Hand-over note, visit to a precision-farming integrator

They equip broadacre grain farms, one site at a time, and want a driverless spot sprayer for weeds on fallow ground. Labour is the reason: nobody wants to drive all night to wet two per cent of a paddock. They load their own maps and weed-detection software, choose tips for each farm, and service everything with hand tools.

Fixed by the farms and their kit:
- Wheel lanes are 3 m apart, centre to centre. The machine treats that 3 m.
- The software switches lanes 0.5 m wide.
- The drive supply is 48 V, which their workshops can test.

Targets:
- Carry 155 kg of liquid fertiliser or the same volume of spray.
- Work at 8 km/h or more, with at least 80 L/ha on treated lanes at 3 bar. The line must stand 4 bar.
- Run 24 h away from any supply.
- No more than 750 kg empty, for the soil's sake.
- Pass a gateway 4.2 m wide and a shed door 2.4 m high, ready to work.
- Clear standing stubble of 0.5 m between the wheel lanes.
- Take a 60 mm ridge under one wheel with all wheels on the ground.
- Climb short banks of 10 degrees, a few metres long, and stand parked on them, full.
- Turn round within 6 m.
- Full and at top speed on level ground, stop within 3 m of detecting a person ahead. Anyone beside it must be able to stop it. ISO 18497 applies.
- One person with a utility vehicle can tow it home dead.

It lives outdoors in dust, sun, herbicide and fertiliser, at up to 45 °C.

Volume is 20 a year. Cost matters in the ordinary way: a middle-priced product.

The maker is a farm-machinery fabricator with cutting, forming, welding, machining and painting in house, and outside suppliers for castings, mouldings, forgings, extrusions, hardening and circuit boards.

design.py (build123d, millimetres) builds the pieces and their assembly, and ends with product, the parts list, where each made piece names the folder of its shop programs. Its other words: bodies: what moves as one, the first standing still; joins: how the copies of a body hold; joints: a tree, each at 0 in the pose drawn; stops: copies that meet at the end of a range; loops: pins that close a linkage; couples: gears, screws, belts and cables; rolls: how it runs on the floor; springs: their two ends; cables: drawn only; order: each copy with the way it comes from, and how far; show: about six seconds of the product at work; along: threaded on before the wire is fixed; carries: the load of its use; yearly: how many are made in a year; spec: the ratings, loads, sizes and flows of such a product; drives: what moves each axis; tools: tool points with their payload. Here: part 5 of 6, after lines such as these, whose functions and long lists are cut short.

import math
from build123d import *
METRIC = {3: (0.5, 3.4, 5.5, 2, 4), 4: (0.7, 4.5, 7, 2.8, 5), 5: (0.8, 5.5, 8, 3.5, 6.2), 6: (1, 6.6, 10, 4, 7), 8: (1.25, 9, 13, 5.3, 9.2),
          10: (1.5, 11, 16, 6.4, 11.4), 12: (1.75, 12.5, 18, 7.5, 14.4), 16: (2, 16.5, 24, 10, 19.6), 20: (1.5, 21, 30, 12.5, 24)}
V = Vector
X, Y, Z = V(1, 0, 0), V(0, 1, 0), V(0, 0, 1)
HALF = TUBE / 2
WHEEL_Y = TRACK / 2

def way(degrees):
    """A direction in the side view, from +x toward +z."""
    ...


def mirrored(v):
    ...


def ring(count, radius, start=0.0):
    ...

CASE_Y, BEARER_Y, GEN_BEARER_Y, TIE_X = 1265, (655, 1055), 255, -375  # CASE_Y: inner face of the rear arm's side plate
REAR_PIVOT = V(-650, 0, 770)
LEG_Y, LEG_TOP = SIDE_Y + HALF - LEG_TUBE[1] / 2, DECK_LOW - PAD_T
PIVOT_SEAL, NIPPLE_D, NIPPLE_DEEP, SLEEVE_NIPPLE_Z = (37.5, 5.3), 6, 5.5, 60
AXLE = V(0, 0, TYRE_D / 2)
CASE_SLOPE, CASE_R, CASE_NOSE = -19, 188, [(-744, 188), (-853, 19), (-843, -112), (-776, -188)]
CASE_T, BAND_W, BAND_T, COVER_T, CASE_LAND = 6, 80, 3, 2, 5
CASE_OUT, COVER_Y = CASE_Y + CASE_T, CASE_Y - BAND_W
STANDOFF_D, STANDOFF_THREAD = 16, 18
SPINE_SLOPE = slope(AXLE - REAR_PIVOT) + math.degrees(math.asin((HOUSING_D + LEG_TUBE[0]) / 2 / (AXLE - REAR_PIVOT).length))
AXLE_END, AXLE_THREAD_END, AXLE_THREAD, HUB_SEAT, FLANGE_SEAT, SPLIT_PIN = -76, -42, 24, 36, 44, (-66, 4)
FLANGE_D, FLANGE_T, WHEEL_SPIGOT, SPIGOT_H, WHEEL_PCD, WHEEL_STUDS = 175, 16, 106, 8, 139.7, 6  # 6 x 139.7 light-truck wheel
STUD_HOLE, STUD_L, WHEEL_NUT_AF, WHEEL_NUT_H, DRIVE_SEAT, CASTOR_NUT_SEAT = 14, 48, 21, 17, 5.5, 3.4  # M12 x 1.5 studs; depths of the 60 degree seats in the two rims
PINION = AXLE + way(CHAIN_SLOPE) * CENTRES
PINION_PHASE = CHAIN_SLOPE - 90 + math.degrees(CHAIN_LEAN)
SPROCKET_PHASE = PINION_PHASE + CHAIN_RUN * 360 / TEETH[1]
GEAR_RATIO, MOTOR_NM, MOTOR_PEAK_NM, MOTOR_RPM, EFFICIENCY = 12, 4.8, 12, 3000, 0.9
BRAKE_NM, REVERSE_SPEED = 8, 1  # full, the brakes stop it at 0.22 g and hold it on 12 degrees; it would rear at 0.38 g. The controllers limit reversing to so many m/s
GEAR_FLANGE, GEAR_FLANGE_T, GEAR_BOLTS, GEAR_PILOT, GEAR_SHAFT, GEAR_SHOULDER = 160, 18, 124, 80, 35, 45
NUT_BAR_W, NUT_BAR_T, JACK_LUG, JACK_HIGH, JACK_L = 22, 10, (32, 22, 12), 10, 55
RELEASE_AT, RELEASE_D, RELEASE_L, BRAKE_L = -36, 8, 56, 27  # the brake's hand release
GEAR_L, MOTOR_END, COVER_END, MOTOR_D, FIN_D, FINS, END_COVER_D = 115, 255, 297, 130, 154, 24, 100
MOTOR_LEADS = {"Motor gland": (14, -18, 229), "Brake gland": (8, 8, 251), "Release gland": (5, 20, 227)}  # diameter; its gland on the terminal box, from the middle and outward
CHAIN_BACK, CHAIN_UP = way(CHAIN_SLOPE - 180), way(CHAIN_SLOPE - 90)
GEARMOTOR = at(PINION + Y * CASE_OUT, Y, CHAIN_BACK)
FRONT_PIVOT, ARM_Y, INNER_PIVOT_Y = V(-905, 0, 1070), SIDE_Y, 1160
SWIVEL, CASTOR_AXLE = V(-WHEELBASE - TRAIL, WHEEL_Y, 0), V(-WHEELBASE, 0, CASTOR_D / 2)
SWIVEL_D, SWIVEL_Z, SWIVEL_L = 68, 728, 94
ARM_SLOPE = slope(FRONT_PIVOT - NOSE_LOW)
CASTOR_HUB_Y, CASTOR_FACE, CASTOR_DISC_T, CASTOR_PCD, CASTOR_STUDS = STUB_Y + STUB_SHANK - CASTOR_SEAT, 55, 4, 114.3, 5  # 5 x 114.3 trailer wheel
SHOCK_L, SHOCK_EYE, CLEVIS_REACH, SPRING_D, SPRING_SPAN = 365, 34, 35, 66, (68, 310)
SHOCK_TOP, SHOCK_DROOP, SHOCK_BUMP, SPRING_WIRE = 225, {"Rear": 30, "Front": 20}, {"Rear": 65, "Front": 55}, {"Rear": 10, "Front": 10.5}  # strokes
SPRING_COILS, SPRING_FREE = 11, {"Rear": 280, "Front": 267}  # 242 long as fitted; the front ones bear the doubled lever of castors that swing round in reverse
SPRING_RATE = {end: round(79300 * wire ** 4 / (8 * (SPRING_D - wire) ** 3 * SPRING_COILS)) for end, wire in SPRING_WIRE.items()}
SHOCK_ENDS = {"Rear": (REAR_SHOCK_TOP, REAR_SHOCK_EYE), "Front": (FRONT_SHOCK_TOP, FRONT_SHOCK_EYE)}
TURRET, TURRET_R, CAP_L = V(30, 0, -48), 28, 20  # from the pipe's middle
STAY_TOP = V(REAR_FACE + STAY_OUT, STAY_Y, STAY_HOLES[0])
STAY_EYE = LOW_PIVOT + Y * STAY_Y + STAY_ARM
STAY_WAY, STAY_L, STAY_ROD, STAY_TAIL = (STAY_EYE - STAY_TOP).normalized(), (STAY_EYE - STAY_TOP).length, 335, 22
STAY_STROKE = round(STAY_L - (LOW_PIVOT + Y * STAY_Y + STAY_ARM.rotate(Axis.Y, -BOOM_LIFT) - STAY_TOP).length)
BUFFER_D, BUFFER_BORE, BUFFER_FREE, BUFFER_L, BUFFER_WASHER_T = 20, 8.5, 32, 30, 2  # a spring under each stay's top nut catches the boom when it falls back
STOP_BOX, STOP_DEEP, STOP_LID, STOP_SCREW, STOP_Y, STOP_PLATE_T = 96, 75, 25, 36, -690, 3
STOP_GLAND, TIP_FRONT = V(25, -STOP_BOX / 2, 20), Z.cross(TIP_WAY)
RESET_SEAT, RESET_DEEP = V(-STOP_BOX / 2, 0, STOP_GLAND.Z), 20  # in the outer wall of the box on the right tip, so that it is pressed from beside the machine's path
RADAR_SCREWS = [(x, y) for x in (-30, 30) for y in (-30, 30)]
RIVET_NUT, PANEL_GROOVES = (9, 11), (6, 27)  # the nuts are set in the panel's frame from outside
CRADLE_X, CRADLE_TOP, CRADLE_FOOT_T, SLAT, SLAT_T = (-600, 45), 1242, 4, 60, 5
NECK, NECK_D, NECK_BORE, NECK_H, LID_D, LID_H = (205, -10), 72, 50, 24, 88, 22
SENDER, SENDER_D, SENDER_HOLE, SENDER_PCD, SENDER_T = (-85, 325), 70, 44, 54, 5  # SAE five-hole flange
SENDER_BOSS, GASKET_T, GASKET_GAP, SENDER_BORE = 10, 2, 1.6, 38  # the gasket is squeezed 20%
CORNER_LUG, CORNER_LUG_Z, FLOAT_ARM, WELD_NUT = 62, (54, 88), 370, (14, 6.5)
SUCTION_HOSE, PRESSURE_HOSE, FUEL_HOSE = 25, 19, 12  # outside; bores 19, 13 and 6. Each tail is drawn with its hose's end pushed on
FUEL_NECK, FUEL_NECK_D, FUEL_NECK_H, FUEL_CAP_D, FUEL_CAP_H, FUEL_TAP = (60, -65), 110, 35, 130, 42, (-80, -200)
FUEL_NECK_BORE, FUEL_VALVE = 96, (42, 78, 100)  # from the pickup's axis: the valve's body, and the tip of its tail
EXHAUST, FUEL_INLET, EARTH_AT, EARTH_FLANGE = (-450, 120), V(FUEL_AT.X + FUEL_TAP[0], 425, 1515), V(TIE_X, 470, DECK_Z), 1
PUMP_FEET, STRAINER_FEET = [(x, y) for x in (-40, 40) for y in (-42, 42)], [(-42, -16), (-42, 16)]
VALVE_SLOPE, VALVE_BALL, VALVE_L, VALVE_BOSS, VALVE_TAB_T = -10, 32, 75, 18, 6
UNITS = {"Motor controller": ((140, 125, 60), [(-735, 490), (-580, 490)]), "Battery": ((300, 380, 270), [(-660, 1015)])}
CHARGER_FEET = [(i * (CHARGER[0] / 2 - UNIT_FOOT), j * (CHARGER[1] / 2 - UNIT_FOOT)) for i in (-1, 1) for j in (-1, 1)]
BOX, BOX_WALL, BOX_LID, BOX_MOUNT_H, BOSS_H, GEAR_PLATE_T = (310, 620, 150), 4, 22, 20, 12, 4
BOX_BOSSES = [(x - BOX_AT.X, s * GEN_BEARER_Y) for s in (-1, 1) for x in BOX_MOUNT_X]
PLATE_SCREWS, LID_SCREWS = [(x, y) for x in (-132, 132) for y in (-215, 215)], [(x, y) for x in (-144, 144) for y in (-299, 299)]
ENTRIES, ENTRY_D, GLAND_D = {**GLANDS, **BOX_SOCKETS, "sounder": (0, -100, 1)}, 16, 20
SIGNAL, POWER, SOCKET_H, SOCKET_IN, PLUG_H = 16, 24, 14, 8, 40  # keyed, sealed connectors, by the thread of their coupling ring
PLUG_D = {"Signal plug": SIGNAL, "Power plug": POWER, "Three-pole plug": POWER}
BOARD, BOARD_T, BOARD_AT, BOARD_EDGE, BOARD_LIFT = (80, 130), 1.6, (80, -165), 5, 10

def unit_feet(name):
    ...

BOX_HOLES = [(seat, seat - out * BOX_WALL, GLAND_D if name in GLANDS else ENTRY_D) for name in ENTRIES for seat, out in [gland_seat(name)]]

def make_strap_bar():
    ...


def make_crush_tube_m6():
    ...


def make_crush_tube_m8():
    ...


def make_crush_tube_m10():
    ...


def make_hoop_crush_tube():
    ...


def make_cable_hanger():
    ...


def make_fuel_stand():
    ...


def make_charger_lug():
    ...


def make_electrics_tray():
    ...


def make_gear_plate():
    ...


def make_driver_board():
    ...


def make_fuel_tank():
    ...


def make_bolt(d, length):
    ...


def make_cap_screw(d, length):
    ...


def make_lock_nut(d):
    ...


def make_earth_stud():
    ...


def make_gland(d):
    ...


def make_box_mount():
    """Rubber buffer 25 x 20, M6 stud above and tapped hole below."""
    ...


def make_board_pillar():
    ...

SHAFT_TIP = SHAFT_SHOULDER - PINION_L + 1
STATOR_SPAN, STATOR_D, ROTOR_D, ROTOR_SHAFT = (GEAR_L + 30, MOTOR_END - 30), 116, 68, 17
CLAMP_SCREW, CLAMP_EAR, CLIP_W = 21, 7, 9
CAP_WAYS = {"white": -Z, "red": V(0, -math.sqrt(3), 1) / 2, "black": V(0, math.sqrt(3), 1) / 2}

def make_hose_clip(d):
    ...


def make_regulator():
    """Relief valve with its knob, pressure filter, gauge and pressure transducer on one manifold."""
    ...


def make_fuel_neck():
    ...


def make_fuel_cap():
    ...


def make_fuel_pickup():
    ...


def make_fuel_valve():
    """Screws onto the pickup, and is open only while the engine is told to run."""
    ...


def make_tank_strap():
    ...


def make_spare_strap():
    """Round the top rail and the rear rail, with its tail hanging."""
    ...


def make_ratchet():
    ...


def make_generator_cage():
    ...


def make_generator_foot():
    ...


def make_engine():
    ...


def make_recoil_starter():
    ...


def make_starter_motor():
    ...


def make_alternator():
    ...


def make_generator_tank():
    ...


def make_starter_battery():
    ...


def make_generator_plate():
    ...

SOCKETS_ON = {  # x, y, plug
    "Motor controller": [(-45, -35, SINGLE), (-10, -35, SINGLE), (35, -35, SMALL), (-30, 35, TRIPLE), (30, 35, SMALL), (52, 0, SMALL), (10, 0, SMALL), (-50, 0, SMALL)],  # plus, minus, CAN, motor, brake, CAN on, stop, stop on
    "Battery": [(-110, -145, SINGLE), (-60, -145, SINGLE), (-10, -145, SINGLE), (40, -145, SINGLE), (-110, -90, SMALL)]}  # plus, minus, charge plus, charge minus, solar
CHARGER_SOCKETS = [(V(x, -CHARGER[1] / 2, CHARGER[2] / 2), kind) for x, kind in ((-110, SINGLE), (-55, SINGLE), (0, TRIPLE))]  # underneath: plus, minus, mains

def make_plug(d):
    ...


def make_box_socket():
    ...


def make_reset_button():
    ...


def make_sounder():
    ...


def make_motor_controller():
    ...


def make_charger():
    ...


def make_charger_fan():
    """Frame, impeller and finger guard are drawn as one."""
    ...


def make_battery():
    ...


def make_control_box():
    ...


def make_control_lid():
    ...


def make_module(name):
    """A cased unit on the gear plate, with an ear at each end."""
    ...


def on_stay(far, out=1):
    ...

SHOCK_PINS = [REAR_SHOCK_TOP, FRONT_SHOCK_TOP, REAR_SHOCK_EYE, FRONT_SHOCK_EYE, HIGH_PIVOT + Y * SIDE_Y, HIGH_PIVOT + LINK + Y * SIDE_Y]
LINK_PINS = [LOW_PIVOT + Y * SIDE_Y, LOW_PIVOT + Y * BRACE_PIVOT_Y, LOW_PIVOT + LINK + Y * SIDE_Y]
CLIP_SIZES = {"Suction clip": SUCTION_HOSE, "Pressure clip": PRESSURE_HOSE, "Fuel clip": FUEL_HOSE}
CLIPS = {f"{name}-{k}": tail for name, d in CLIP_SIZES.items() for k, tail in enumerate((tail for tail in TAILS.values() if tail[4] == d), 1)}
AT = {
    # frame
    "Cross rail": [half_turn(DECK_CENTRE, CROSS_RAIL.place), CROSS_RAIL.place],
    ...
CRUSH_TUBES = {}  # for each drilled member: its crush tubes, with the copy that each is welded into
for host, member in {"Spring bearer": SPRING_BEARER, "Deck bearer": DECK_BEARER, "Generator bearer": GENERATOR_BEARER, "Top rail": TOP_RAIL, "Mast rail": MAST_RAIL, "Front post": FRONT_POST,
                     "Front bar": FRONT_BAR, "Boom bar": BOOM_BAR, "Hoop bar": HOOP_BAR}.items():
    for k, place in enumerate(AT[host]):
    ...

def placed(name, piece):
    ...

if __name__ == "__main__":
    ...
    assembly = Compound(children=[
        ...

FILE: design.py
        *placed("Pump screw", make_cap_screw(5, 10)),  # Pump screw
        *placed("Regulator", make_regulator()),  # Regulator
        *placed("Fuel stand", make_fuel_stand()),  # Fuel stand
        *placed("Strap bar", make_strap_bar()),  # Strap bar
        *placed("Fuel tank", make_fuel_tank()),  # Fuel tank
        *placed("Fuel neck", make_fuel_neck()),  # Fuel neck
        *placed("Fuel cap", make_fuel_cap()),  # Fuel cap
        *placed("Fuel pickup", make_fuel_pickup()),  # Fuel pickup
        *placed("Fuel valve", make_fuel_valve()),  # Fuel valve
        *placed("Tank strap", make_tank_strap()),  # Tank strap
        *placed("Tank ratchet", make_ratchet()),  # Tank ratchet
        *placed("Spare strap", make_spare_strap()),  # Spare strap
        *placed("Spare ratchet", make_ratchet()),  # Spare ratchet
        *placed("Suction clip", make_hose_clip(SUCTION_HOSE)),  # Suction clip
        *placed("Pressure clip", make_hose_clip(PRESSURE_HOSE)),  # Pressure clip
        *placed("Fuel clip", make_hose_clip(FUEL_HOSE)),  # Fuel clip
        *placed("Cable hanger", make_cable_hanger()),  # Cable hanger
        *placed("Earth stud", make_earth_stud()),  # Earth stud
        *placed("Earth nut", make_lock_nut(6)),  # Earth nut
        *placed("Generator cage", make_generator_cage()),  # Generator cage
        *placed("Engine", make_engine()),  # Engine
        *placed("Recoil starter", make_recoil_starter()),  # Recoil starter
        *placed("Starter motor", make_starter_motor()),  # Starter motor
        *placed("Alternator", make_alternator()),  # Alternator
        *placed("Generator tank", make_generator_tank()),  # Generator tank
        *placed("Starter battery", make_starter_battery()),  # Starter battery
        *placed("Generator plate", make_generator_plate()),  # Generator plate
        *placed("Generator foot", make_generator_foot()),  # Generator foot
        *placed("Through bolt", make_bolt(8, 55)),  # Through bolt
        *placed("Electrics tray", make_electrics_tray()),  # Electrics tray
        *placed("Motor controller", make_motor_controller()),  # Motor controller
        *placed("Charger", make_charger()),  # Charger
        *placed("Charger fan", make_charger_fan()),  # Charger fan
        *placed("Charger lug", make_charger_lug()),  # Charger lug
        *placed("Charger screw", make_bolt(6, 16)),  # Charger screw
        *placed("Battery", make_battery()),  # Battery
        *placed("Unit screw", make_bolt(6, 12)),  # Unit screw
        *placed("Box mount", make_box_mount()),  # Box mount
        *placed("Mount bolt", make_bolt(6, 50)),  # Mount bolt
        *placed("Control box", make_control_box()),  # Control box
        *placed("Control lid", make_control_lid()),  # Control lid
        *placed("Lid screw", make_cap_screw(5, 35)),  # Lid screw
        *placed("Gland", make_gland(GLAND_D)),  # Gland
        *placed("Box socket", make_box_socket()),  # Box socket
        *placed("Box plug", make_plug(SIGNAL)),  # Box plug
        *placed("Reset button", make_reset_button()),  # Reset button
        *placed("Sounder", make_sounder()),  # Sounder
        *placed("Signal plug", make_plug(SIGNAL)),  # Signal plug
        *placed("Power plug", make_plug(POWER)),  # Power plug
        *placed("Three-pole plug", make_plug(POWER)),  # Three-pole plug
        *placed("Gear plate", make_gear_plate()),  # Gear plate
        *placed("Plate screw", make_cap_screw(5, 12)),  # Plate screw
        *placed("Minus bar", make_module("Minus bar")),  # Minus bar
        *placed("Main fuse", make_module("Main fuse")),  # Main fuse
        *placed("Contactor", make_module("Contactor")),  # Contactor
        *placed("Branch fuses", make_module("Branch fuses")),  # Branch fuses
        *placed("Converter", make_module("Converter")),  # Converter
        *placed("Pump converter", make_module("Pump converter")),  # Pump converter
        *placed("Solar regulator", make_module("Solar regulator")),  # Solar regulator
        *placed("Autopilot", make_module("Autopilot")),  # Autopilot
        *placed("Satellite receiver", make_module("Satellite receiver")),  # Satellite receiver
        *placed("Radio", make_module("Radio")),  # Radio
        *placed("Computer", make_module("Computer")),  # Computer
        *placed("Pump relay", make_module("Pump relay")),  # Pump relay
        *placed("Fuse block", make_module("Fuse block")),  # Fuse block
        *placed("Safety relay", make_module("Safety relay")),  # Safety relay
        *placed("Stop receiver", make_module("Stop receiver")),  # Stop receiver
        *placed("Module screw", make_cap_screw(4, 8)),  # Module screw
        *placed("Board pillar", make_board_pillar()),  # Board pillar
        *placed("Driver board", make_driver_board()),  # Driver board
        *placed("Board screw", make_cap_screw(3, 6)),  # Board screw
        *placed("Crush tube M8", make_crush_tube_m8()),  # Crush tube M8
        *placed("Crush tube M6", make_crush_tube_m6()),  # Crush tube M6
        *placed("Crush tube M10", make_crush_tube_m10()),  # Crush tube M10
        *placed("Hoop crush tube", make_hoop_crush_tube()),  # Hoop crush tube
    ])


# ---------------------------------------------------------------- what each piece is
S235, S355, ALU, STEEL, ZINC, RUBBER = "mild steel S235", "structural steel S355", "aluminium 5052-H32", "steel", "zinc steel", "black rubber"
ALLOY = "alloy steel 42CrMo4"  # hardened and tempered bar
DARK, BLACK, BRIGHT, PLASTIC, GREY = "#2e2927 paint", "#1b1a1c paint", "#b4bec6 paint", "#1c1c1e plastic", "#b9b6b0 plastic"
SAME_SHAPE = {"Bright cap": "Tube cap", "Boom clevis": "Clevis"}


def names(text):
    return [name.strip() for name in text.split(",")]


def made(material, finish, text):
    return {name: {"folder": SAME_SHAPE.get(name, name).lower().replace(" ", "_"), "material": material, "finish": finish} for name in names(text)}


def unit(sold_as, *parts):
    """The parts of a bought unit, each (name, material, finish, grams, threads...)."""
    return {name: {"bought": sold_as, "material": material, "finish": finish, "grams": grams, **({"threads": sum(threads, [])} if threads else {})}
            for name, material, finish, grams, *threads in parts}


def thread(d, start, end, male=False, pitch=None):
    return [{"male": male, "d": d, "pitch": pitch or METRIC[d][0], "from": list(V(start)), "to": list(V(end))}]


def tapped(d, spots, z0, z1, male=False):
    return [t for x, y in spots for t in thread(d, (x, y, z0), (x, y, z1), male)]


def coupling(d, x=0, y=0, z=0, male=True):
    return thread(d, (x, y, z + SOCKET_H), (x, y, z + 4), male, 1)


def unit_threads(name):
    return tapped(6, unit_feet(name), 0, 14) + [t for x, y, kind in SOCKETS_ON[name] for t in coupling(PLUG_D[kind], x, y, UNITS[name][0][2])]


MIDDLE = [(0, 0)]
STOP_THREADS = tapped(5, [(0, -STOP_SCREW), (0, STOP_SCREW)], 0, 13) + thread(16, STOP_GLAND, STOP_GLAND + Y * 3, pitch=1.5)
PIECES = {
    **made(S355, DARK, """Cross rail, Side rail, Spring bearer, Deck bearer, Generator bearer, Leg tie, Short tie, Long tie, Middle tie, Rear post, Truss post, Outer web, Inner web, Side diagonal,
        Mast post, Mast rail, Mast diagonal, Outrigger, Front post, Front stay, Leg strut, Leg brace, Spine, Arm tie, Lower tube left, Lower tube right, Inner tube left, Inner tube right,
        Upper tube left, Upper tube right, Horn, Arm upright, Castor head, Castor shank, Pivot sleeve, Swivel housing, Stub axle, Fishplate, Tow eye, Clevis"""),  # hollow sections and plate of grade 350
    **made(S235, DARK, """Leg pad, Leg cheek, Leg cap, Tube cap, Pivot clevis, Spring gusset, Knee plate, Stay plate, Stop plate, Valve tab, Arm cheek, Housing collar, Pivot block, Nose plate, Swivel ear,
        Head cap, Shoulder cap, Castor gusset, Charger lug, Cable hanger, Crush tube M6, Crush tube M8, Crush tube M10"""),
    **made(S355, "#85858a paint", "Top rail"),
    **made(S235, BLACK, "Top band, Bottom band, Gusset, Case cover, Standoff, Jack lug"),
    **made(ALLOY, DARK, "Swivel spindle"),
    **made(ALLOY, "blackened steel", "Sprocket hub"),
    **made(S355, BLACK, "Side plate, Axle housing, Axle, Wheel flange"),
    **made(S355, BRIGHT, "Upper link, Lower link, Link stub, Link brace, Boom bar, Boom post, Boom diagonal, Front bar, Bar tip, Canopy post, Hoop post, Hoop bar, Boom clevis"),
    **made(S235, BRIGHT, "Stay lug, Bright cap, Pipe bracket, Camera bracket, Radar plate, Post foot, Post head, Hoop foot, Hoop crush tube"),
    **made(S355, "#8f9190 paint", "Cradle side, Cradle end, Cradle leg"),
    **made(S235, "#8f9190 paint", "Cradle foot, Cradle slat"),
    **made(S235, ZINC, "Gear plate, Pinion plate"),
    **made(S355, ZINC, "Nut bar"),
    **made(S355, "blackened steel", "Cone spacer"),
    **made("steel C45", ZINC, "Swivel washer, Stay trunnion, Link spacer"),
    **made("steel C45", "blackened steel", "Rear pivot tube, Front pivot tube"),
    **made(ALU, "aluminium", "Pump tray, Strainer tray, Electrics tray, Fuel stand, Aerial bracket"),
    **made("aluminium 6061-T6", "aluminium", "Strap bar"),
    **made("stainless steel 304", "stainless steel", "Spray pipe"),
    **made("acetal (POM)", PLASTIC, "Link bush, Upper bush, Friction washer"),
    **made("HDPE", "#d9d6d2 plastic", "Spray tank"),
    **made("FR4", "#1d6b3a plastic", "Driver board"),
    # Screws in tapped holes and the aerials' thin nuts are set in threadlocker; motor screws are class 10.9, other steel bolts 8.8
    **{name: {"bought": standard} for standard, text in {
        "ISO4017 M16x100": "Front pivot bolt", "ISO4032 M8": "Jack nut",
        "ISO4017 M10x100": "Bar bolt", "ISO4017 M10x25": "Sprocket bolt, Pinion screw",
        "ISO4017 M8x55": "Through bolt, Deck bolt, Jack screw", "ISO4017 M8x16": "Cover screw, Tank bolt, Valve bolt", "ISO4017 M6x70": "Junction bolt", "ISO4017 M6x55": "Foot bolt",
        "ISO4017 M6x50": "Mount bolt", "ISO4017 M6x35": "Hoop bolt", "ISO4017 M6x16": "Edge bolt, Charger screw", "ISO4017 M6x12": "Unit screw, Nozzle screw",
        "ISO4762 M10x35": "Motor screw", "ISO4762 M5x35": "Lid screw", "ISO4762 M5x12": "Camera screw, Radar screw, Plate screw", "ISO4762 M5x14": "Stop screw, Sender screw", "ISO4762 M5x10": "Pump screw",
        f"ROD M8x{STAY_ROD}": "Stay rod", "ISO4762 M4x14": "Clamp screw", "ISO4762 M4x8": "Module screw", "ISO4762 M3x6": "Board screw", "ISO10511 M20x1.5": "Spindle nut", "ISO7040 M16": "Pivot nut",
        "ISO7040 M12": "Eye nut", "ISO7040 M10": "Trunnion nut, Bar nut", "ISO7040 M8": "Deck nut, Stay nut", "ISO7040 M6": "Foot nut, Junction nut, Earth nut",
        "ISO4035 M10": "Aerial nut", "ISO7089 M20": "Stub washer", "ORING 56x4": "Swivel ring", "ORING 37.5x5.3": "Pivot seal", "GLAND M16": "Stop gland"}.items() for name in names(text)},
    **unit("heavy washer DIN6340 M24, 25 x 60 x 8, hardened and tempered to 350 HV", ("Axle washer", "hardened steel", "blackened steel", 146)),
    **unit("pack of shim rings 40 x 50, steel, DIN 988: one of 1, and 0.1 to 0.5 as measured", ("Axle shims", STEEL, STEEL, 6)),
    **unit("wheel nut M12 x 1.5, 60 degree cone seat, 21 across flats, class 10", ("Wheel nut", STEEL, ZINC, 28, thread(12, (0, 0, 0), (0, 0, WHEEL_NUT_H), pitch=1.5))),
    **unit("trailer wheel nut M12 x 1.5, 60 degree cone seat, 21 across flats", ("Castor nut", STEEL, ZINC, 28, thread(12, (0, 0, 0), (0, 0, WHEEL_NUT_H), pitch=1.5))),

    **unit("press-in wheel stud M12 x 1.5 x 48, knurled for a 14 hole, class 10.9", ("Wheel stud", STEEL, ZINC, 52, thread(12, (0, 0, -FLANGE_T - 2), (0, 0, -STUD_L), True, 1.5))),
    **unit("blanking grommet for a 25 hole in 3 mm sheet, nbr", ("Inspection plug", "rubber NBR", RUBBER, 3)),
    **unit("hexagon weld nut DIN929 M8", ("Cradle nut", S235, STEEL, 6, tapped(8, MIDDLE, 0, WELD_NUT[1]))),
    **unit("blind rivet nut M6, flush head, for a 9 hole, aluminium", ("Edge nut", ALU, "aluminium", 2, tapped(6, MIDDLE, 0, -RIVET_NUT[1]))),
    **unit("hexagon bolt with plain shank ISO4014 M12 x 80, class 8.8", ("Eye bolt", STEEL, ZINC, 87, tapped(12, MIDDLE, -50, -80, True))),
    **unit("hexagon bolt with plain shank ISO4014 M16 x 240, class 8.8", ("Rear pivot bolt", STEEL, ZINC, 410, tapped(16, MIDDLE, -183, -240, True))),
    **unit("weld stud M6 x 16, ISO 13918 PT, steel 4.8, copper plated", ("Earth stud", S235, "copper", 3, tapped(6, MIDDLE, EARTH_FLANGE, 16, True))),
    **unit("large or penny washer M8, 40 x 1.5", ("Tank washer", STEEL, ZINC, 14)),
    **unit(f"large or penny washer M8, {BUFFER_D} x {BUFFER_WASHER_T}", ("Buffer washer", STEEL, ZINC, 4)),
    **unit(f"elastomer spring DIN9835 {BUFFER_D} x {BUFFER_BORE}, {BUFFER_FREE} free, polyurethane 90 Shore A", ("Stay buffer", "rubber PU", RUBBER, 10)),
    **unit("castle nut DIN937 M24 x 1.5", ("Castle nut", STEEL, ZINC, 75, thread(AXLE_THREAD, (0, 0, 0), (0, 0, 19), pitch=1.5))),
    **unit("cotter 4 x 40, zinc-plated steel", ("Split pin", STEEL, ZINC, 4)),
    **unit("parallel key DIN6885 A 10 x 8 x 50, steel C45", ("Axle key", "steel C45", STEEL, 30)),
    **unit("parallel key DIN6885 A 10 x 8 x 36, steel C45", ("Pinion key", "steel C45", STEEL, 21)),
    **unit("flanged cast bronze bush ISO4379 25 x 32 x 25, flange 38 x 4, with grease grooves", ("Pivot bush", "bronze CuSn12", "bronze", 80)),
    **unit("straight grease nipple M6 x 1 with cone head to DIN 71412", ("Grease nipple", ZINC, ZINC, 3.1, tapped(NIPPLE_D, MIDDLE, -NIPPLE_DEEP, 0, True))),
    **unit("taper roller bearing 32008, 40 x 68 x 19", ("Axle cup", "bearing steel 100Cr6", "ground steel", 89), ("Axle cone", "bearing steel 100Cr6", "ground steel", 181)),
    **unit("taper roller bearing 32006, 30 x 55 x 17", ("Castor cup", "bearing steel 100Cr6", "ground steel", 56), ("Castor cone", "bearing steel 100Cr6", "ground steel", 114)),
    **unit("taper roller bearing 32907, 35 x 55 x 14", ("Swivel cup", "bearing steel 100Cr6", "ground steel", 44), ("Swivel cone", "bearing steel 100Cr6", "ground steel", 78)),
    **unit("rotary shaft seal 50 x 68 x 8, type A, nbr", ("Axle seal", "rubber NBR", RUBBER, 24)),
    **unit("rotary shaft seal 40 x 55 x 7, type A, nbr", ("Castor seal", "rubber NBR", RUBBER, 14)),
    **unit("roller chain 12B-1, simplex, 110 pitches, greased and sealed by O-rings", ("Chain", STEEL, "blackened steel", 2450)),
    **unit("sprocket 12B-1, 13 teeth, bore 35 with keyway", ("Small sprocket", "steel C45", "blackened steel", 600)),
    **unit("plate sprocket 12B-1, 52 teeth, bore 60, six holes", ("Large sprocket", "steel C45", "blackened steel", 4500)),
    **unit(f"brushless DC motor 48 V 1.5 kW 3000 rpm IP65 with 12:1 planetary gearbox, {BRAKE_NM} N m power-off brake with latching hand release and release-monitoring switch, and encoder",
           ("Gearbox", "cast iron", DARK, 7400), ("Gearbox output", "alloy steel 42CrMo4", STEEL, 2900, tapped(10, MIDDLE, SHAFT_TIP, SHAFT_TIP + 24)),
           ("Motor housing", "aluminium A380", DARK, 2200), ("Motor stator", "electrical steel and copper", "copper", 4600), ("Motor rotor", "steel and magnets", STEEL, 2700),
           ("Motor brake", STEEL, ZINC, 1000), ("Motor encoder", "PA6-GF30", PLASTIC, 40), ("Motor cover", "aluminium A380", DARK, 170), ("Brake lever", STEEL, DARK, 30),
           ("Release switch", "PBT", PLASTIC, 3), ("Loop elbow", "PA6", PLASTIC, 10), *[(name, "PA6", PLASTIC, d + 4) for name, (d, *_) in MOTOR_LEADS.items()]),
    **unit("light-truck wheel 17 x 8, 6 x 139.7, with tyre LT275/70 R17",
           ("Drive rim", "aluminium A356", "#151416 paint", 12500), ("Rim rivets", "stainless steel 304", "chrome", 70), ("Drive tyre", "rubber NR", RUBBER, 22000)),
    **unit("trailer wheel 13 x 3.5, 5 x 114.3, with ribbed tyre 135/65-13", ("Castor rim", STEEL, "#232123 paint", 5000), ("Castor tyre", "rubber NR", RUBBER, 5200)),
    **unit("trailer hub 5 x 114.3 for 32006 bearings, with M12 x 1.5 studs",
           ("Castor hub", "ductile iron", BLACK, 2300, *[thread(12, (x, y, CASTOR_FACE), (x, y, CASTOR_FACE + 22), True, 1.5) for x, y in ring(CASTOR_STUDS, CASTOR_PCD / 2)])),
    **unit("hub dust cap 55", ("Dust cap", STEEL, BLACK, 60)),
    **{name: part for end, rate in SPRING_RATE.items() for name, part in unit(
        f"coil-over damper, {SHOCK_L} between eyes, spring {rate} N/mm, {SPRING_FREE[end]} free, on a threaded seat", (f"{end} damper", STEEL, "#8c8c90 paint" if end == "Front" else BLACK, 900),
        (f"{end} damper rod", STEEL, BLACK, 520), (f"{end} bump stop", "rubber NR", RUBBER, 25), (f"{end} spring", "spring steel", DARK, round(12 * SPRING_WIRE[end] ** 2))).items()},
    **unit("three-way nozzle body with brass inserts and clamp for 1/2 in pipe, 9.5 feed hole", ("Nozzle body", "PP-GF30", PLASTIC, 85, tapped(6, MIDDLE, HALF, 12), tapped(4, [(CLAMP_SCREW, 0)], -0.75, -CLAMP_EAR),
           thread(26, (-22, 0, TURRET.Z), (-14, 0, TURRET.Z), True, 1.5), *[thread(17, TURRET + out * (TURRET_R + 8), TURRET + out * TURRET_R, True, 1.5) for out in CAP_WAYS.values()])),
    **unit("nozzle solenoid 12 V 6 W, normally closed", ("Nozzle valve", "PA6-GF30 and copper", PLASTIC, 110, thread(26, (-14, 0, TURRET.Z), (-22, 0, TURRET.Z), pitch=1.5))),
    **{f"Nozzle cap {colour}": unit(f"nozzle cap with 40 degree even flat-fan tip {tip}", (colour, "acetal (POM)", finish, 8, thread(17, (0, 0, 0), (0, 0, 8), pitch=1.5)))[colour]
       for colour, tip, finish in (("white", "4002E", "#e6e2dc plastic"), ("red", "4004E", "#c0202c plastic"), ("black", "40015E", PLASTIC))},
    **unit("compression tee for 1/2 in pipe with hose tail 13", ("Pipe tee", "PP-GF30", PLASTIC, 85)),
    **unit("compression end cap for 1/2 in pipe", ("Pipe cap", "PP-GF30", PLASTIC, 18)),
    **unit("six-way valve distributor box 12 V IP67", ("Valve junction", "PBT-GF30", PLASTIC, 150)),
    **unit("ball valve 1/2 in with hose tails", ("Ball valve", "stainless steel 316", "stainless steel", 520, thread(8, (0, -VALVE_BOSS, 0), (0, -6, 0))), ("Valve lever", "stainless steel 304", "#d9a520 plastic", 45)),
    **unit("diaphragm pump 12 V 150 W, 19 L/min, 4 bar, on a steel foot", ("Pump", "PP and steel", PLASTIC, 2900, tapped(5, PUMP_FEET, 0, 8))),
    **unit("suction strainer 50 mesh with shut-off valve and steel bracket", ("Strainer", "PP", "#c9c9c2 plastic", 260, tapped(5, STRAINER_FEET, 0, 8))),
    **unit("relief valve 0 to 6 bar with gauge, 12 V pressure transducer and 100 mesh filter", ("Regulator", "PP-GF30", PLASTIC, 480, tapped(8, MIDDLE, 0, 18))),
    **unit("spin-weld filler neck 72 x 4", ("Tank neck", "HDPE", "#d9d6d2 plastic", 40, thread(NECK_D, (0, 0, NECK_H), (0, 0, 3), True, 4))),
    **unit("petrol tank 78 L, fluorinated HDPE, with filler neck 110 x 4 and pickup", ("Fuel tank", "HDPE", "#b8354a plastic", 5140),
           ("Fuel neck", "HDPE", "#b8354a plastic", 70, thread(FUEL_NECK_D, (0, 0, FUEL_NECK_H), (0, 0, 3), True, 4)),
           ("Fuel pickup", "HDPE", PLASTIC, 26, thread(FUEL_HOSE, (55, 0, 32), (FUEL_VALVE[0], 0, 32), True, 1.5))),
    **unit("petrol shut-off solenoid valve 12 V 5 W, normally closed, hose tail 6", ("Fuel valve", "brass CW617N", "brass", 150, thread(FUEL_HOSE, (FUEL_VALVE[0], 0, 32), (55, 0, 32), pitch=1.5))),
    **unit("vented screw lid 72 x 4", ("Tank lid", "PP", "#a9a5a2 plastic", 45, thread(NECK_D, (0, 0, 2 - LID_H), (0, 0, 0), pitch=4))),
    **unit("vented fuel cap 110 x 4", ("Fuel cap", "HDPE", PLASTIC, 170, thread(FUEL_NECK_D, (0, 0, 8 - FUEL_NECK_H), (0, 0, 0), pitch=4))),
    **unit("spin-weld boss with M8 insert", ("Tank insert", "HDPE", GREY, 12, tapped(8, MIDDLE, -SLAT_T, 12))),
    **unit("spin-weld elbow with hose tail 19", ("Tank outlet", "HDPE", PLASTIC, 35)),
    **unit("spin-weld cam-lock adapter 3/4 in with check valve and return tail", ("Fill coupling", "HDPE", PLASTIC, 30)),
    **unit("spin-weld SAE five-hole boss with blind M5 inserts", ("Sender boss", "HDPE", "#d9d6d2 plastic", 34, tapped(5, ring(5, SENDER_PCD / 2), SENDER_BOSS, 1.5))),
    **unit("SAE five-hole gasket 70 x 2, fkm", ("Sender gasket", "rubber FKM", RUBBER, 9)),
    **unit("side-mounted tank level sender 12 V 0.2 W with a 370 float arm, SAE five-hole flange", ("Level sender", "stainless steel 316", "#b8a698 paint", 210)),
    **{name: unit(f"worm-drive hose clip DIN3017 {span}, band 9, stainless", (name, "stainless steel 304", "stainless steel", 9))[name] for name, span in zip(CLIP_SIZES, ("20-32", "12-22", "8-16"))},
    **unit("lashing webbing 35 mm", ("Tank strap", "webbing", "#e8542a fabric", 110)),
    **unit("lashing webbing 35 mm, short", ("Spare strap", "webbing", "#e8542a fabric", 70)),
    **unit("ratchet buckle 35 mm", ("Tank ratchet", STEEL, "#6f86b4 paint", 240)),
    **unit("ratchet buckle 35 mm, zinc-plated", ("Spare ratchet", STEEL, ZINC, 240)),
    **unit("petrol generator 230 V 6 kVA with remote electric start and run circuit, residual-current breaker, lift pump for a remote tank and down-turned spark arrester",
           ("Generator cage", STEEL, "#3a3634 paint", 9500), ("Engine", "aluminium A380 and steel", "#2a2827 paint", 30000), ("Recoil starter", STEEL, "#3b2f2d paint", 900),
           ("Starter motor", "steel and copper", "#55565a paint", 2300), ("Alternator", "steel and copper", "#1e1f23 paint", 27000), ("Generator tank", STEEL, "#2b2426 paint", 4800),
           ("Starter battery", "lead and PP", "#9fa6ae plastic", 3600), ("Generator plate", STEEL, "#c8433a paint", 300), ("Generator foot", "rubber NR", RUBBER, 90, tapped(8, MIDDLE, 0, 20))),
    **unit("framed solar panel 200 W 24 V, 1320 x 800 x 35", ("Panel frame", "aluminium 6063-T6", "aluminium", 2200), ("Panel glass", "glass", "#9b9a9c paint", 9500)),
    **unit("rod aerial 900 MHz, stud M10", ("Rod aerial", "PC and brass", "#5a5250 plastic", 45, tapped(10, MIDDLE, -14, 0, True))),
    **unit("whip aerial 4G, stud M10", ("Tall aerial", "PC and brass", "#6a5852 plastic", 55, tapped(10, MIDDLE, -14, 0, True))),
    **unit("helical GNSS aerial, stud M10", ("Stub aerial", "PC and brass", "#77706e plastic", 30, tapped(10, MIDDLE, -14, 0, True))),
    **unit("whip aerial 433 MHz, stud M10", ("Stop aerial", "PC and brass", "#c4c8c0 plastic", 25, tapped(10, MIDDLE, -14, 0, True))),
    **unit("Ethernet camera 12 V 3 W IP67", ("Weed camera", "aluminium 6061-T6", BLACK, 260, tapped(5, [(0, -15), (0, 15)], 0, 10))),
    **unit("safety radar for mobile machines 12 V 4 W IP67, 9 m, 100 degrees, two OSSD outputs", ("Safety radar", "PC and aluminium", PLASTIC, 450, tapped(5, RADAR_SCREWS, 0, 10))),
    **unit("emergency stop station IP65, two NC contacts 24 V 6 A", ("Stop box", "PC", GREY, 120, STOP_THREADS), ("Reset box", "PC", GREY, 120, STOP_THREADS, thread(ENTRY_D, RESET_SEAT, RESET_SEAT + X * 3, pitch=1.5)),
           ("Stop lid", "PC", GREY, 60), ("Stop button", "PA6", "#d2283a plastic", 60)),
    **unit("sealed brushless motor controller 48 V, 40 A, 100 A peak for 10 s, CAN, two-channel safe torque off, brake output with its own supply pin",
           ("Motor controller", "aluminium A380", "aluminium", 1400, unit_threads("Motor controller"))),
    **unit("sealed battery charger 230 V to 48 V, 85 A, 4.4 kW, with finned sink, thermal cut-back and two guarded IP68 fans of 135 m3/h",
           ("Charger", "aluminium A380", BLACK, 7800, tapped(6, CHARGER_FEET, 0, 14), *[thread(POWER, seat - Y * SOCKET_H, seat - Y * 4, True, 1) for seat, _ in CHARGER_SOCKETS]),
           ("Charger fan", "PBT-GF30", PLASTIC, 220)),
    **unit("LiFePO4 battery 48 V 100 Ah, 200 A out, 100 A in, with protection board, thermistor, isolator and a fuse behind each socket",
           ("Battery", "cells in a steel case", "#c9cbcc paint", 43000, unit_threads("Battery"))),
    **unit("cable gland M20 x 1.5 IP68, for cables of 7 to 13", ("Gland", "PA6", PLASTIC, 12, thread(GLAND_D, (0, 0, -8), (0, 0, 0), True, 1.5))),
    **unit("keyed panel socket M16 IP67, coded for its circuit", ("Box socket", "brass C360", "nickel", 18, thread(ENTRY_D, (0, 0, -SOCKET_IN), (0, 0, 0), True, 1.5), coupling(SIGNAL))),
    **unit("keyed cable plug M16 IP67, coded for its circuit", ("Box plug", "PA6-GF30", PLASTIC, 20, coupling(SIGNAL, male=False))),
    **unit("keyed signal plug M16 IP67", ("Signal plug", "PA6-GF30", PLASTIC, 20, coupling(SIGNAL, male=False))),
    **unit("keyed touch-proof single-pole power plug M24 IP67, 200 A, for 16 to 35 mm2, coded for its circuit", ("Power plug", "PA6-GF30", "#e0641e plastic", 55, coupling(POWER, male=False))),
    **unit("keyed touch-proof three-pole plug M24 IP67, 250 V 50 A, coded for its circuit", ("Three-pole plug", "PA6-GF30", "#e0641e plastic", 55, coupling(POWER, male=False))),
    **unit("push button 16 mm IP67, one NO contact 24 V 2 A", ("Reset button", "PA6", "#2a5fa8 plastic", 12, thread(ENTRY_D, (0, 0, -RESET_DEEP), (0, 0, 0), True, 1.5))),
    **unit("panel sounder 12 V 1 W IP67, 105 dB, stem M16", ("Sounder", "PA6", PLASTIC, 35, thread(ENTRY_D, (0, 0, -SOCKET_IN), (0, 0, 0), True, 1.5))),
    **unit("die-cast enclosure 620 x 310 x 172 IP66 with gasket",
           ("Control box", "aluminium A380", "#8e9092 paint", 5300, tapped(6, BOX_BOSSES, 0, 11), tapped(5, PLATE_SCREWS, BOX_WALL + BOSS_H, BOX_WALL), tapped(5, LID_SCREWS, BOX[2], BOX[2] - 15),
            *[thread(d, outside, inside, pitch=1.5) for outside, inside, d in BOX_HOLES])),
    **unit("lid for die-cast enclosure 620 x 310", ("Control lid", "aluminium A380", "#8e9092 paint", 2450)),
    **unit("rubber buffer mount 25 x 20 M6, stud 10 mm and tapped hole", ("Box mount", "rubber NR and steel", RUBBER, 24, tapped(6, MIDDLE, 0, 8), tapped(6, MIDDLE, BOX_MOUNT_H, BOX_MOUNT_H + 10, True))),
    **unit("male-female hexagon standoff M3 x 10 + 6", ("Board pillar", "brass C360", "brass", 2, tapped(3, MIDDLE, BOARD_LIFT, BOARD_LIFT - 7), tapped(3, MIDDLE, 0, -6, True))),
    **{name: unit(sold_as, (name, material, finish, grams))[name] for name, sold_as, material, finish, grams in (
        ("Minus bar", "covered bus bar 250 A, six studs", "copper and PA6", PLASTIC, 330), ("Main fuse", "fuse 200 A 58 V in its holder, with branch fuses of 15, 7.5 and 3 A ahead of it", "copper and PA6", PLASTIC, 140),
        ("Contactor", "sealed contactor 48 V 250 A with mirror contact and switched pre-charge, coil 12 V 6 W", "copper and PA6", PLASTIC, 380), ("Converter", "DC-DC converter 48 V to 12 V, 30 A", "aluminium", "aluminium", 480),
        ("Solar regulator", "solar boost regulator 48 V 300 W", "aluminium", "#2a5fa8 paint", 250), ("Autopilot", "rover autopilot with inertial sensors and CAN, 12 V 3 W", "aluminium", "#d2691e paint", 90),
        ("Satellite receiver", "RTK GNSS receiver 5 V 1 W", "aluminium", BLACK, 80), ("Radio", "telemetry radio 900 MHz, 5 V 2 W", "aluminium", "aluminium", 35),
        ("Computer", "fanless vision computer with 4G modem, 12 V 15 W", "aluminium", BLACK, 450), ("Pump relay", "relay with contacts for 60 V DC 20 A, coil 12 V", "PA6 and copper", PLASTIC, 40),
        ("Branch fuses", "two-way fuse holder with common feed and two bolt-down fuses 80 A 58 V", "copper and PA6", PLASTIC, 130),
        ("Pump converter", "DC-DC converter 48 V to 12 V for motor loads, 20 A, with soft start and constant-current limit", "aluminium", "aluminium", 380),
        ("Stop receiver", "two-channel radio emergency stop 433 MHz, 12 V 2 W, range 2 km, with its hand-held; opens when the signal is lost", "PC", "#e3c021 plastic", 180),
        ("Fuse block", "four-way blade fuse block 12 V with minus bar, fuses 7.5, 5, 5 and 3 A", "PA6 and copper", PLASTIC, 90),
        ("Safety relay", "configurable safety relay 12 V 5 W, 16 inputs with cross-fault check, monitored reset, on-delay, five NO contacts 6 A and a signal output", "PA6 and copper", "#e3c021 plastic", 340))},
}
for name in ("Tank strap", "Spare strap"):
    PIECES[name]["flexible"] = True
for name in ("Valve bolt", "Nozzle screw", "Clamp screw", "Sender screw"):
    PIECES[name] |= {"material": "stainless steel 304", "finish": "stainless steel"}
PIECES["Axle"]["threads"] = thread(AXLE_THREAD, (0, 0, AXLE_END), (0, 0, AXLE_THREAD_END - 3), True, 1.5)
PIECES["Nut bar"]["threads"] = tapped(10, [(s * GEAR_BOLTS / 2, 0) for s in (-1, 1)], NUT_BAR_T / 2, -NUT_BAR_T / 2)
PIECES["Jack lug"]["threads"] = tapped(8, MIDDLE, JACK_LUG[2] / 2, -JACK_LUG[2] / 2)
PIECES["Standoff"]["threads"] = tapped(8, MIDDLE, BAND_W, BAND_W - STANDOFF_THREAD)

# ---------------------------------------------------------------- bodies, joins and joints
SIDES = {"left": -1, "right": 1}


def copies(text, side=None):
    """Copies by name: "Leg cap" all, or all of a side; "Leg cap 2 3" the second and third (of a side); "Cross rail-2" just that one."""
    found = []
    for name in names(text.replace("<side>", side or "")):
        numbers = [int(word) for word in name.split() if word.isdigit()]
        name = " ".join(word for word in name.split() if not word.isdigit())
        count = len(AT.get(name, ()))
        first, count = (count // 2 * (side == "right"), count // 2) if side and count > 1 else (0, count)
        found += [f"{name}-{first + k}" for k in numbers or range(1, count + 1)] if count else [name]
    return found


def joined(kind, pairs, side=None):
    """pairs: {one copy: the copies that are joined to it}."""
    return [[other, *copies(one, side), kind] for one, others in pairs.items() for other in copies(others, side)]


def sided(v, side):
    return list(v if side == "right" else mirrored(v))


SIDE_BODIES = {
    "rear arm": """Side plate, Top band, Bottom band, Standoff, Case cover, Cover screw, Spine, Leg cap 2 3, Arm tie, Arm cheek, Gusset, Housing collar, Axle housing, Axle cup, Axle seal, Clevis 3, Eye bolt 3,
        Eye nut 3, Rear pivot tube, Rear pivot bolt, Pivot nut 1, Chain, Gearbox, Motor housing, Motor stator, Motor brake, Motor encoder, Motor cover, Motor screw, Nut bar,
        Release switch, Motor gland, Brake gland, Release gland, Loop elbow, Jack lug, Jack screw, Jack nut, Inspection plug""",
    "brake lever": "Brake lever",
    "drive wheel": "Axle, Wheel flange, Wheel stud, Wheel nut, Drive rim, Rim rivets, Drive tyre, Axle cone, Cone spacer, Axle shims, Axle key, Sprocket hub, Large sprocket, Sprocket bolt, Axle washer, Castle nut, Split pin",
    "pinion": "Gearbox output, Pinion key, Small sprocket, Pinion plate, Pinion screw",
    "rotor": "Motor rotor",
    "front arm": """Lower tube <side>, Inner tube <side>, Upper tube <side>, Horn, Tube cap 2, Arm upright, Pivot block, Pivot bush 3 4 5 6, Nose plate, Swivel ear, Swivel housing, Swivel cup, Knee plate,
        Pivot seal 3 4 5 6, Grease nipple 2 3, Castor seal 1, Clevis 4, Eye bolt 4, Eye nut 4""",
    "castor": "Castor head, Head cap, Shoulder cap, Castor gusset, Castor shank, Leg cap 4, Swivel spindle, Stub axle, Swivel cone, Castor cone, Friction washer, Swivel ring, Swivel washer, Stub washer, Spindle nut",
    "castor wheel": "Castor hub, Castor cup, Castor seal 2, Dust cap, Castor rim, Castor tyre, Castor nut",
    "rear damper": "Rear damper, Rear spring", "rear damper rod": "Rear damper rod, Rear bump stop",
    "front damper": "Front damper, Front spring", "front damper rod": "Front damper rod, Front bump stop",
    "lower link": "Lower link, Link stub, Link brace, Link bush, Stay lug",
    "stay": "Stay trunnion 1, Trunnion nut 1, Stay rod, Stay nut, Stay buffer, Buffer washer", "stay slider": "Stay trunnion 2, Trunnion nut 2",
    "upper link": "Upper link, Upper bush"}
STOP_NAMES = ("rear stop", "left stop", "right stop")
BODIES = {"frame": ["Cross rail-2"], "valve lever": ["Valve lever-1"], **{name: [f"Stop button-{k}"] for k, name in enumerate(STOP_NAMES, 1)},
          **{f"{side} {body}": copies(text, side) for side in SIDES for body, text in SIDE_BODIES.items()},
          "boom": copies("""Boom bar, Boom post, Boom diagonal, Boom clevis, Pipe bracket, Spray pipe, Pipe tee, Pipe cap, Nozzle body, Nozzle valve, Nozzle cap white,
              Nozzle cap red, Nozzle cap black, Nozzle screw, Clamp screw, Valve junction, Junction bolt, Junction nut""")
          + list(CRUSH_TUBES["Boom bar"]) + [clip for clip, (host, *_) in CLIPS.items() if host == "Pipe tee"] + [copy for side in SIDES for copy in copies("Bright cap 1 2, Eye bolt 6 9, Eye nut 6 9, Link spacer 2 5", side)]}

# MIG fillets and butts; the earth stud is stud-welded, the cradle's nuts are projection-welded and the tank fittings are spin-welded
SIDE_WELDS = {
    "Cross rail-1": "Side rail, Spring bearer, Deck bearer, Generator bearer, Mast post, Mast diagonal, Outrigger, Pivot clevis, Tow eye",
    "Cross rail-2": "Side rail, Spring bearer, Deck bearer, Generator bearer, Clevis 6 7",
    "Generator bearer": "Middle tie-1, Long tie 1, Tow eye", "Deck bearer 1": "Long tie", "Deck bearer 2": "Long tie 2, Short tie", "Spring bearer": "Short tie, Leg tie, Clevis 1",
    **dict.fromkeys(("Fishplate 1", "Fishplate 2"), "Leg tie, Spring bearer, Short tie, Deck bearer, Long tie"), "Clevis 2": "Spring gusset",
    "Side rail": "Leg tie, Side diagonal, Leg pad, Fishplate", "Leg pad": "Cross rail-1", "Rear post": "Cross rail-2, Side rail, Top rail-1, Outer web, Side diagonal, Stay plate, Clevis 5", "Truss post-2": "Inner web",
    "Mast post": "Mast rail-1, Mast diagonal, Front stay", "Front post": "Outrigger, Front stay, Tube cap 1", "Side diagonal": "Clevis 2, Spring gusset",
    "Leg strut": "Leg pad, Leg brace, Leg cheek, Leg cap 1", "Leg brace": "Fishplate 1", "Pivot sleeve": "Leg cheek",
    "Side plate": "Top band, Bottom band, Standoff, Axle housing, Gusset, Spine, Clevis 3, Jack lug", "Top band": "Bottom band, Clevis 3, Gusset", "Housing collar": "Axle housing, Spine",
    "Spine": "Leg cap 2 3, Arm tie", "Arm cheek": "Arm tie", "Axle": "Wheel flange",
    "Nose plate": "Lower tube <side>, Inner tube <side>, Upper tube <side>, Swivel ear", "Swivel housing": "Swivel ear", "Pivot block 1": "Lower tube <side>, Arm upright",
    "Pivot block 2": "Inner tube <side>", "Horn": "Upper tube <side>, Arm upright, Tube cap 2, Knee plate", "Arm upright": "Knee plate", "Tube cap 2": "Clevis 4",
    "Castor head": "Head cap, Shoulder cap, Castor shank, Swivel spindle, Castor gusset", "Castor shank": "Leg cap 4, Stub axle, Castor gusset",
    "Lower link": "Link brace, Stay lug", "Link stub": "Link brace", "Boom bar-1": "Boom post, Boom diagonal, Pipe bracket",
    "Boom post": "Boom diagonal, Bright cap 1 2, Boom clevis", "Bar tip": "Front bar-1, Bright cap 3", "Front bar-1": "Camera bracket, Radar plate",
    "Canopy post": "Post foot, Post head", "Hoop post": "Hoop bar-1, Hoop foot"}
WELDS = {"Long tie 3": "Earth stud", "Cross rail-2": "Truss post, Stop plate 1, Valve tab", "Top rail": "Truss post", "Truss post 1": "Outer web 1, Inner web 1", "Truss post 3": "Outer web 2, Inner web 2", "Bar tip 1": "Stop plate 2",
         "Bar tip 2": "Stop plate 3", "Mast rail": "Charger lug", "Fuel stand": "Strap bar",
         "Cradle side 1": "Cradle end, Cradle slat, Cradle leg 2 4", "Cradle side 2": "Cradle end, Cradle slat, Cradle leg 1 3", **{f"Cradle foot {k}": f"Cradle leg {k}, Cradle nut {k}" for k in (1, 2, 3, 4)},
         "Spray tank": "Tank neck, Tank insert, Tank outlet, Fill coupling, Sender boss"}
SIDE_PRESSES = {"Pivot sleeve": "Pivot bush 1 2", "Pivot block 1": "Pivot bush 3 4", "Pivot block 2": "Pivot bush 5 6", "Axle housing": "Axle cup, Axle seal", "Wheel flange": "Wheel stud",
                "Swivel housing": "Swivel cup, Castor seal 1", "Castor hub": "Castor cup, Castor seal 2, Dust cap", "Upper link": "Upper bush", "Lower link": "Link bush 1 2 5 6", "Link stub": "Link bush 3 4"}
JOINS = joined("weld", WELDS) + joined("glue", {"Panel frame": "Panel glass"})  # the panel comes sealed in its frame
JOINS += joined("crimp", {"Panel frame": "Edge nut"})
JOINS += joined("tie", {"Fuel tank": "Tank strap", "Strap bar 1": "Tank strap", "Strap bar 2": "Tank strap", "Top rail": "Spare strap"})  # no knots: the ratchets pull the straps tight
JOINS += joined("tie", {"Tank strap 1": "Tank ratchet 1", "Tank strap 2": "Tank ratchet 2", "Spare strap": "Spare ratchet"})  # one end is sewn to the ratchet and the other wound on its spool
JOINS += [[tube, host, "weld"] for tubes in CRUSH_TUBES.values() for tube, host in tubes.items()]
JOINS += [[clip, f"{host}-1", "clamp"] for clip, (host, *_) in CLIPS.items()]  # each clip goes on with its hose and squeezes that onto the tail
JOINS += [[f"Cable hanger-{k}", bearer, "weld"] for k, place in enumerate(AT["Cable hanger"], 1)
          for bearer, spot in zip(copies("Deck bearer, Generator bearer"), AT["Deck bearer"] + AT["Generator bearer"]) if abs(spot.position.Y - place.position.Y) < HALF]
JOINTS, LOOPS, STOPS, COUPLES, SPRINGS = [], [], [], [], []


def hinge(name, on, moves, point, side, axis=Y, **words):
    JOINTS.append({"name": name, "type": "hinge", "on": on, "moves": moves, "at": sided(point, side), "axis": list(axis), **words})


def swing(end, pivot, stroke):
    """How far an arm turns about +y when its coil-over unit grows by stroke."""
    top, eye = [V(p.X, 0, p.Z) - pivot for p in SHOCK_ENDS[end]]
    spread = math.degrees(math.acos((top.length ** 2 + eye.length ** 2 - (SHOCK_L + stroke) ** 2) / (2 * top.length * eye.length)))
    return round(math.copysign(1, top.cross(eye).Y) * (spread - top.get_angle(eye)), 2)


for side in SIDES:
    JOINS += joined("weld", SIDE_WELDS, side) + joined("press", SIDE_PRESSES, side)
    JOINS += joined("snap", {"Bottom band": "Inspection plug"}, side)
    JOINS += joined("clamp", {"Spray pipe": "Nozzle body, Pipe tee-1, Pipe cap"}, side)  # the nuts of tee and caps draw a slit grip ring and a seal onto the pipe
    for end, pivot in (("Rear", REAR_PIVOT), ("Front", FRONT_PIVOT)):
        (top, eye), name, strokes = SHOCK_ENDS[end], f"{side} {end.lower()}", (-SHOCK_BUMP[end], SHOCK_DROOP[end])
        along, (body, piston, bump, spring) = (eye - top).normalized(), copies(f"{end} damper, {end} damper rod, {end} bump stop, {end} spring", side)
        turns = [swing(end, pivot, stroke) for stroke in strokes]
        hinge(f"{name} suspension", "frame", f"{name} arm", pivot + Y * LEG_Y, side, range=sorted(turns), holds_by="load")
        hinge(f"{name} damper swing", "frame", f"{name} damper", top, side)  # no range of its own: the stroke ends it within a few degrees
        JOINTS.append({"name": f"{name} damper stroke", "type": "slide", "on": f"{name} damper", "moves": f"{name} damper rod", "at": sided(top + along * SHOCK_TOP, side), "axis": list(along), "range": list(strokes)})
        LOOPS.append({"between": [f"{name} damper rod", f"{name} arm"], "at": sided(eye, side), "axis": list(Y)})
        STOPS += [{"joint": f"{name} suspension", "at": turn, "between": [body, other]} for turn, other in zip(turns, (bump, piston))]
        # The spring is drawn as fitted; it is SPRING_FREE long when free, and presses at full droop too
        SPRINGS.append({"copy": spring, "from": [f"{name} damper", sided(top + along * SPRING_SPAN[0], side)], "to": [f"{name} damper rod", sided(top + along * SPRING_SPAN[1], side)]})
    for body, point in (("drive wheel", AXLE + Y * WHEEL_Y), ("pinion", PINION + Y * CASE_Y), ("rotor", PINION + Y * (CASE_OUT + sum(STATOR_SPAN) / 2))):
        hinge(f"{side} {body}", f"{side} rear arm", f"{side} {body}", point, side)
    # The planetary stages and the brake's springs lie inside the bought gearmotor and are not drawn
    COUPLES += [{"follows": f"{side} pinion", "drive": f"{side} drive wheel", "between": copies("Small sprocket, Large sprocket", side), "belt": copies("Chain", side)[0]},
                {"follows": f"{side} rotor", "drive": f"{side} pinion", "ratio": GEAR_RATIO, "between": copies("Motor rotor, Gearbox output", side), "unit": True}]
    hinge(f"{side} brake release", f"{side} rear arm", f"{side} brake lever", (GEARMOTOR * Pos(RELEASE_AT, 0, COVER_END)).position, side, range=[0, 90], holds_by=copies("Motor cover, Brake lever", side))
    hinge(f"{side} castor swivel", f"{side} front arm", f"{side} castor", SWIVEL + Z * (SWIVEL_Z + SWIVEL_L / 2), side, Z)
    hinge(f"{side} castor wheel", f"{side} castor", f"{side} castor wheel", CASTOR_AXLE + Y * WHEEL_Y, side)
    hinge(f"{side} stay swing", "frame", f"{side} stay", STAY_TOP, side)  # stays, links and boom have no ranges of their own: the stay's nuts end them all
    JOINTS.append({"name": f"{side} stay stroke", "type": "slide", "on": f"{side} stay", "moves": f"{side} stay slider", "at": sided(on_stay(STAY_L).position, side), "axis": list(STAY_WAY),
                   "range": [-STAY_STROKE, 0], "holds_by": "load"})  # the boom hangs on the lower nuts and rides up over what it strikes; in the upper hole the nuts are run together and it is fast
    LOOPS.append({"between": [f"{side} stay slider", f"{side} lower link"], "at": sided(STAY_EYE, side), "axis": list(Y)})
    STOPS += [{"joint": f"{side} stay stroke", "at": stroke, "between": copies(f"Stay trunnion 2, Stay nut {nut}", side)} for stroke, nut in ((0, 4), (-STAY_STROKE, 3))]
    hinge(f"{side} upper link", "frame", f"{side} upper link", SHOCK_PINS[4], side)
    LOOPS.append({"between": [f"{side} upper link", "boom"], "at": sided(SHOCK_PINS[5], side), "axis": list(Y)})
hinge("boom lift", "frame", "left lower link", LINK_PINS[0], "left", -Y)  # the nuts of the stays end it after BOOM_LIFT degrees
hinge("boom level", "left lower link", "boom", LINK_PINS[2], "left")
hinge("right lower link", "frame", "right lower link", LINK_PINS[0], "right")
LOOPS.append({"between": ["right lower link", "boom"], "at": list(LINK_PINS[2]), "axis": list(Y)})
hinge("ball valve", "frame", "valve lever", AT["Valve lever"][0].position, "right", way(VALVE_SLOPE + 90), range=[-90, 0], holds_by=["Ball valve-1", "Valve lever-1"])
JOINTS += [{"name": name, "type": "slide", "on": "frame", "moves": name, "at": list(place.position), "axis": list(Plane(place).z_dir), "range": [-4, 0],
            "holds_by": [f"Stop lid-{k + 1}", f"Stop button-{k + 1}"]} for k, (name, place) in enumerate(zip(STOP_NAMES, AT["Stop button"]))]

# ---------------------------------------------------------------- order of assembly
def steps(side, *rows):
    """Each row: copies, the way that they come from (on the right side), travel; or copies and their path; or a finished step."""
    done = []
    for row in rows:
        if isinstance(row, dict):
            done.append(row)
            continue
        what, *how = row
        put = {"put": [f"@{side or ''} {what[1:]}".replace("@ ", "@")] if what[0] == "@" else copies(what, side)}
        turn = lambda v: sided(v, side or "right")
        if not how:
            done.append(put)
        elif isinstance(how[0], str):
            done.append({**put, "in_place": how[0]})
        elif isinstance(how[0], list):
            done.append({**put, "path": [turn(v) for v in how[0]]})
        else:
            done.append({**put, "from": turn(how[0].normalized()), "travel": how[1]})
    return done


def group(side, name, *rows):
    return {"group": f"{side or ''} {name}".strip(), "steps": steps(side, *rows)}


def each_side(*rows):
    """The same steps on both sides; a row may be a function of the side."""
    return [step for side in SIDES for step in steps(side, *[row(side) if callable(row) else row for row in rows])]


def aside(name, *rows):
    return lambda side: group(side, name, *[row(side) if callable(row) else row for row in rows])


def crush_tubes(hosts, out):
    return ", ".join(tube for host in names(hosts) for tube in CRUSH_TUBES[host]), out, 50


def clipped(what, host=None):
    """A fitting with the clips for its hoses, made up on the bench."""
    host = host or what
    return group(None, host.lower() + " with clips", (what,), *[(clip, out, 25) for clip, (owner, _, out, *_) in CLIPS.items() if owner == host])


KEY_WAY, PINION_KEY_WAY, SPINE_WAY, CASE_UP = way(SPROCKET_PHASE), way(PINION_PHASE), way(SPINE_SLOPE), way(CASE_SLOPE + 90)
FRAME_ORDER = [
    *steps(None, ("Cross rail 2",), ("Side rail", Z, 100), ("Cross rail 1", Z, 100), ("Spring bearer, Deck bearer, Generator bearer", Z, 100), ("Leg tie, Short tie, Long tie, Middle tie", Z, 100),
           ("Fishplate 1 3, Tow eye", -Z, 100), ("Fishplate 2 4", Z, 100),
           ("Rear post, Truss post, Mast post", Z, 100), ("Outer web, Inner web, Mast diagonal", -X, 60), ("Top rail, Mast rail", Z, 100), ("Outrigger", -X, 100), ("Front post", Z, 100),
           ("Front stay", Z, 150), ("Leg pad", -Z, 100), ("Stay plate, Stop plate 1, Valve tab", X, 100), ("Pivot clevis, Charger lug", -X, 100),
           crush_tubes("Spring bearer, Deck bearer, Generator bearer", Z), crush_tubes("Top rail, Mast rail, Front post", -X), ("Cable hanger", -Z, 60), ("Earth stud", Z, 500), ("Earth nut", Z, 500)),
    *each_side(("Side diagonal", Y, 100), ("Tube cap 1", Z, 50),
               aside("leg", ("Leg strut",), ("Leg cap 1", -Z, 50), ("Leg brace", Y, 150), ("Leg cheek 1", -Y, 50), ("Leg cheek 2", Y, 50), ("Pivot sleeve", Y, 250)),  # reamed before it goes on the frame
               ("@leg", -Z, 100), ("Clevis 1", -Z, 100), ("Clevis 2", Z, 100), ("Spring gusset 1", -Y, 50), ("Spring gusset 2", Y, 50), ("Clevis 5 6 7", X, 100))]

REAR_ORDER = each_side(
    aside("rear arm", ("Side plate",), ("Axle housing", Y, 100), ("Spine", Y, 250), ("Housing collar", Y, 200), ("Leg cap 2 3", Y, 250), ("Arm tie", Y, 150), ("Arm cheek", Y, 100), ("Jack lug", Y, 100), ("Standoff", -Y, 100),
          ("Top band", -Y, 120), ("Bottom band", -Y, 120), ("Gusset", -Y, 120), ("Clevis 3", CASE_UP, 100), ("Axle cup 2, Axle cone 2", Y, 80),
          ("Axle seal 2", Y, 50), aside("axle", ("Axle",), ("Wheel flange", Y, 60), ("Wheel stud", -Y, 80)), ("@axle", Y, 350),
          ("Cone spacer", -Y, 280), ("Axle shims", -Y, 150), ("Axle cup 1, Axle cone 1", -Y, 150), ("Axle key 1", [KEY_WAY * 7, -Y * 130]), ("Axle key 2", [-KEY_WAY * 7, -Y * 130]), ("Axle seal 1", -Y, 120),
          aside("sprocket", ("Sprocket hub",), ("Large sprocket", -Y, 50), ("Sprocket bolt", -Y, 50)), ("@sprocket", -Y, 150), ("Axle washer", -Y, 80), ("Castle nut", -Y, 80),
          ("Split pin", [KEY_WAY * 45, -Y * 80]),
          ("Gearbox, Gearbox output, Motor housing, Motor stator, Motor rotor, Motor brake, Release switch, Motor encoder, Motor cover, Brake lever, Motor gland, Brake gland, Release gland, Loop elbow", Y, 300),
          ("Nut bar", -Y, 120), ("Motor screw", Y, 300), aside("jack", ("Jack screw",), ("Jack nut", -CHAIN_BACK, 40)), ("@jack", [CHAIN_BACK * 30, Y * 100]),
          ("Pinion key", [PINION_KEY_WAY * 12, -Y * 120]), ("Small sprocket", -Y, 120), ("Pinion plate", -Y, 80), ("Pinion screw", -Y, 100),
          ("Chain", "threaded"), ("Inspection plug", -CASE_UP, 30)),
    ("Pivot bush 1", -Y, 50), ("Pivot bush 2", Y, 50), ("Pivot seal 1", -Y, 30), ("Pivot seal 2", Y, 30), ("Grease nipple 1", -X, 40),
    ("Rear pivot tube", Y, 250), ("@rear arm", SPINE_WAY, 500), ("Rear pivot bolt", Y, 280), ("Pivot nut 1", -Y, 120), ("Case cover", -Y, 50),
    ("Cover screw", -Y, 50), ("Rear damper, Rear damper rod, Rear bump stop, Rear spring", X, 350), ("Eye bolt 1 3", Y, 90), ("Eye nut 1 3", -Y, 50), ("Drive rim, Rim rivets, Drive tyre", Y, 300), ("Wheel nut", Y, 150))
FRONT_ORDER = each_side(
    aside("front arm", ("Nose plate",), ("Swivel ear", -X, 80), ("Swivel housing", -Z, 120), ("Lower tube <side>", X, 100), ("Inner tube <side>", X, 100), ("Pivot block", X, 100), ("Upper tube <side>", Z, 100),
          ("Horn", Z, 100), ("Arm upright", Y, 100), ("Knee plate", Y, 50), ("Tube cap 2", Z, 50), ("Clevis 4", Z, 100), ("Pivot bush 3 5", -Y, 50), ("Pivot bush 4 6", Y, 50), ("Front pivot tube", Y, 90),
          ("Pivot seal 3 5", -Y, 30), ("Pivot seal 4 6", Y, 30), ("Grease nipple 2 3", way(ARM_SLOPE - 90), 40), ("Swivel cup 1, Swivel cone 1", -Z, 60), ("Swivel cup 2, Swivel cone 2", Z, 60), ("Castor seal 1", -Z, 40)),
    ("@front arm", -X, 200), ("Front pivot bolt", Y, 130), ("Pivot nut 2 3", [-Y * 26, -Z * 100]), ("Front damper, Front damper rod, Front bump stop, Front spring", Z, 150), ("Eye bolt 2 4", Y, 90), ("Eye nut 2 4", -Y, 50),
    aside("castor", ("Castor head",), ("Swivel spindle", Z, 200), ("Castor shank", -Z, 100), ("Castor gusset", Y - Z, 60), ("Head cap", Y, 50), ("Shoulder cap", -Y, 80), ("Leg cap 4", -Z, 50), ("Stub axle", Y, 150),
          aside("hub", ("Castor hub",), ("Castor cup 1, Castor cone 1", -Y, 60), ("Castor cup 2, Castor cone 2", Y, 60), ("Castor seal 2", -Y, 40)), ("@hub", Y, 160), ("Stub washer", Y, 60),
          ("Spindle nut 2", Y, 60), ("Dust cap", Y, 60)),
    ("@castor", -Z, 180), ("Friction washer", Z, 60), ("Swivel ring", Z, 60), ("Swivel washer", Z, 60), ("Spindle nut 1", Z, 60), ("Castor rim, Castor tyre", Y, 200), ("Castor nut", Y, 120))
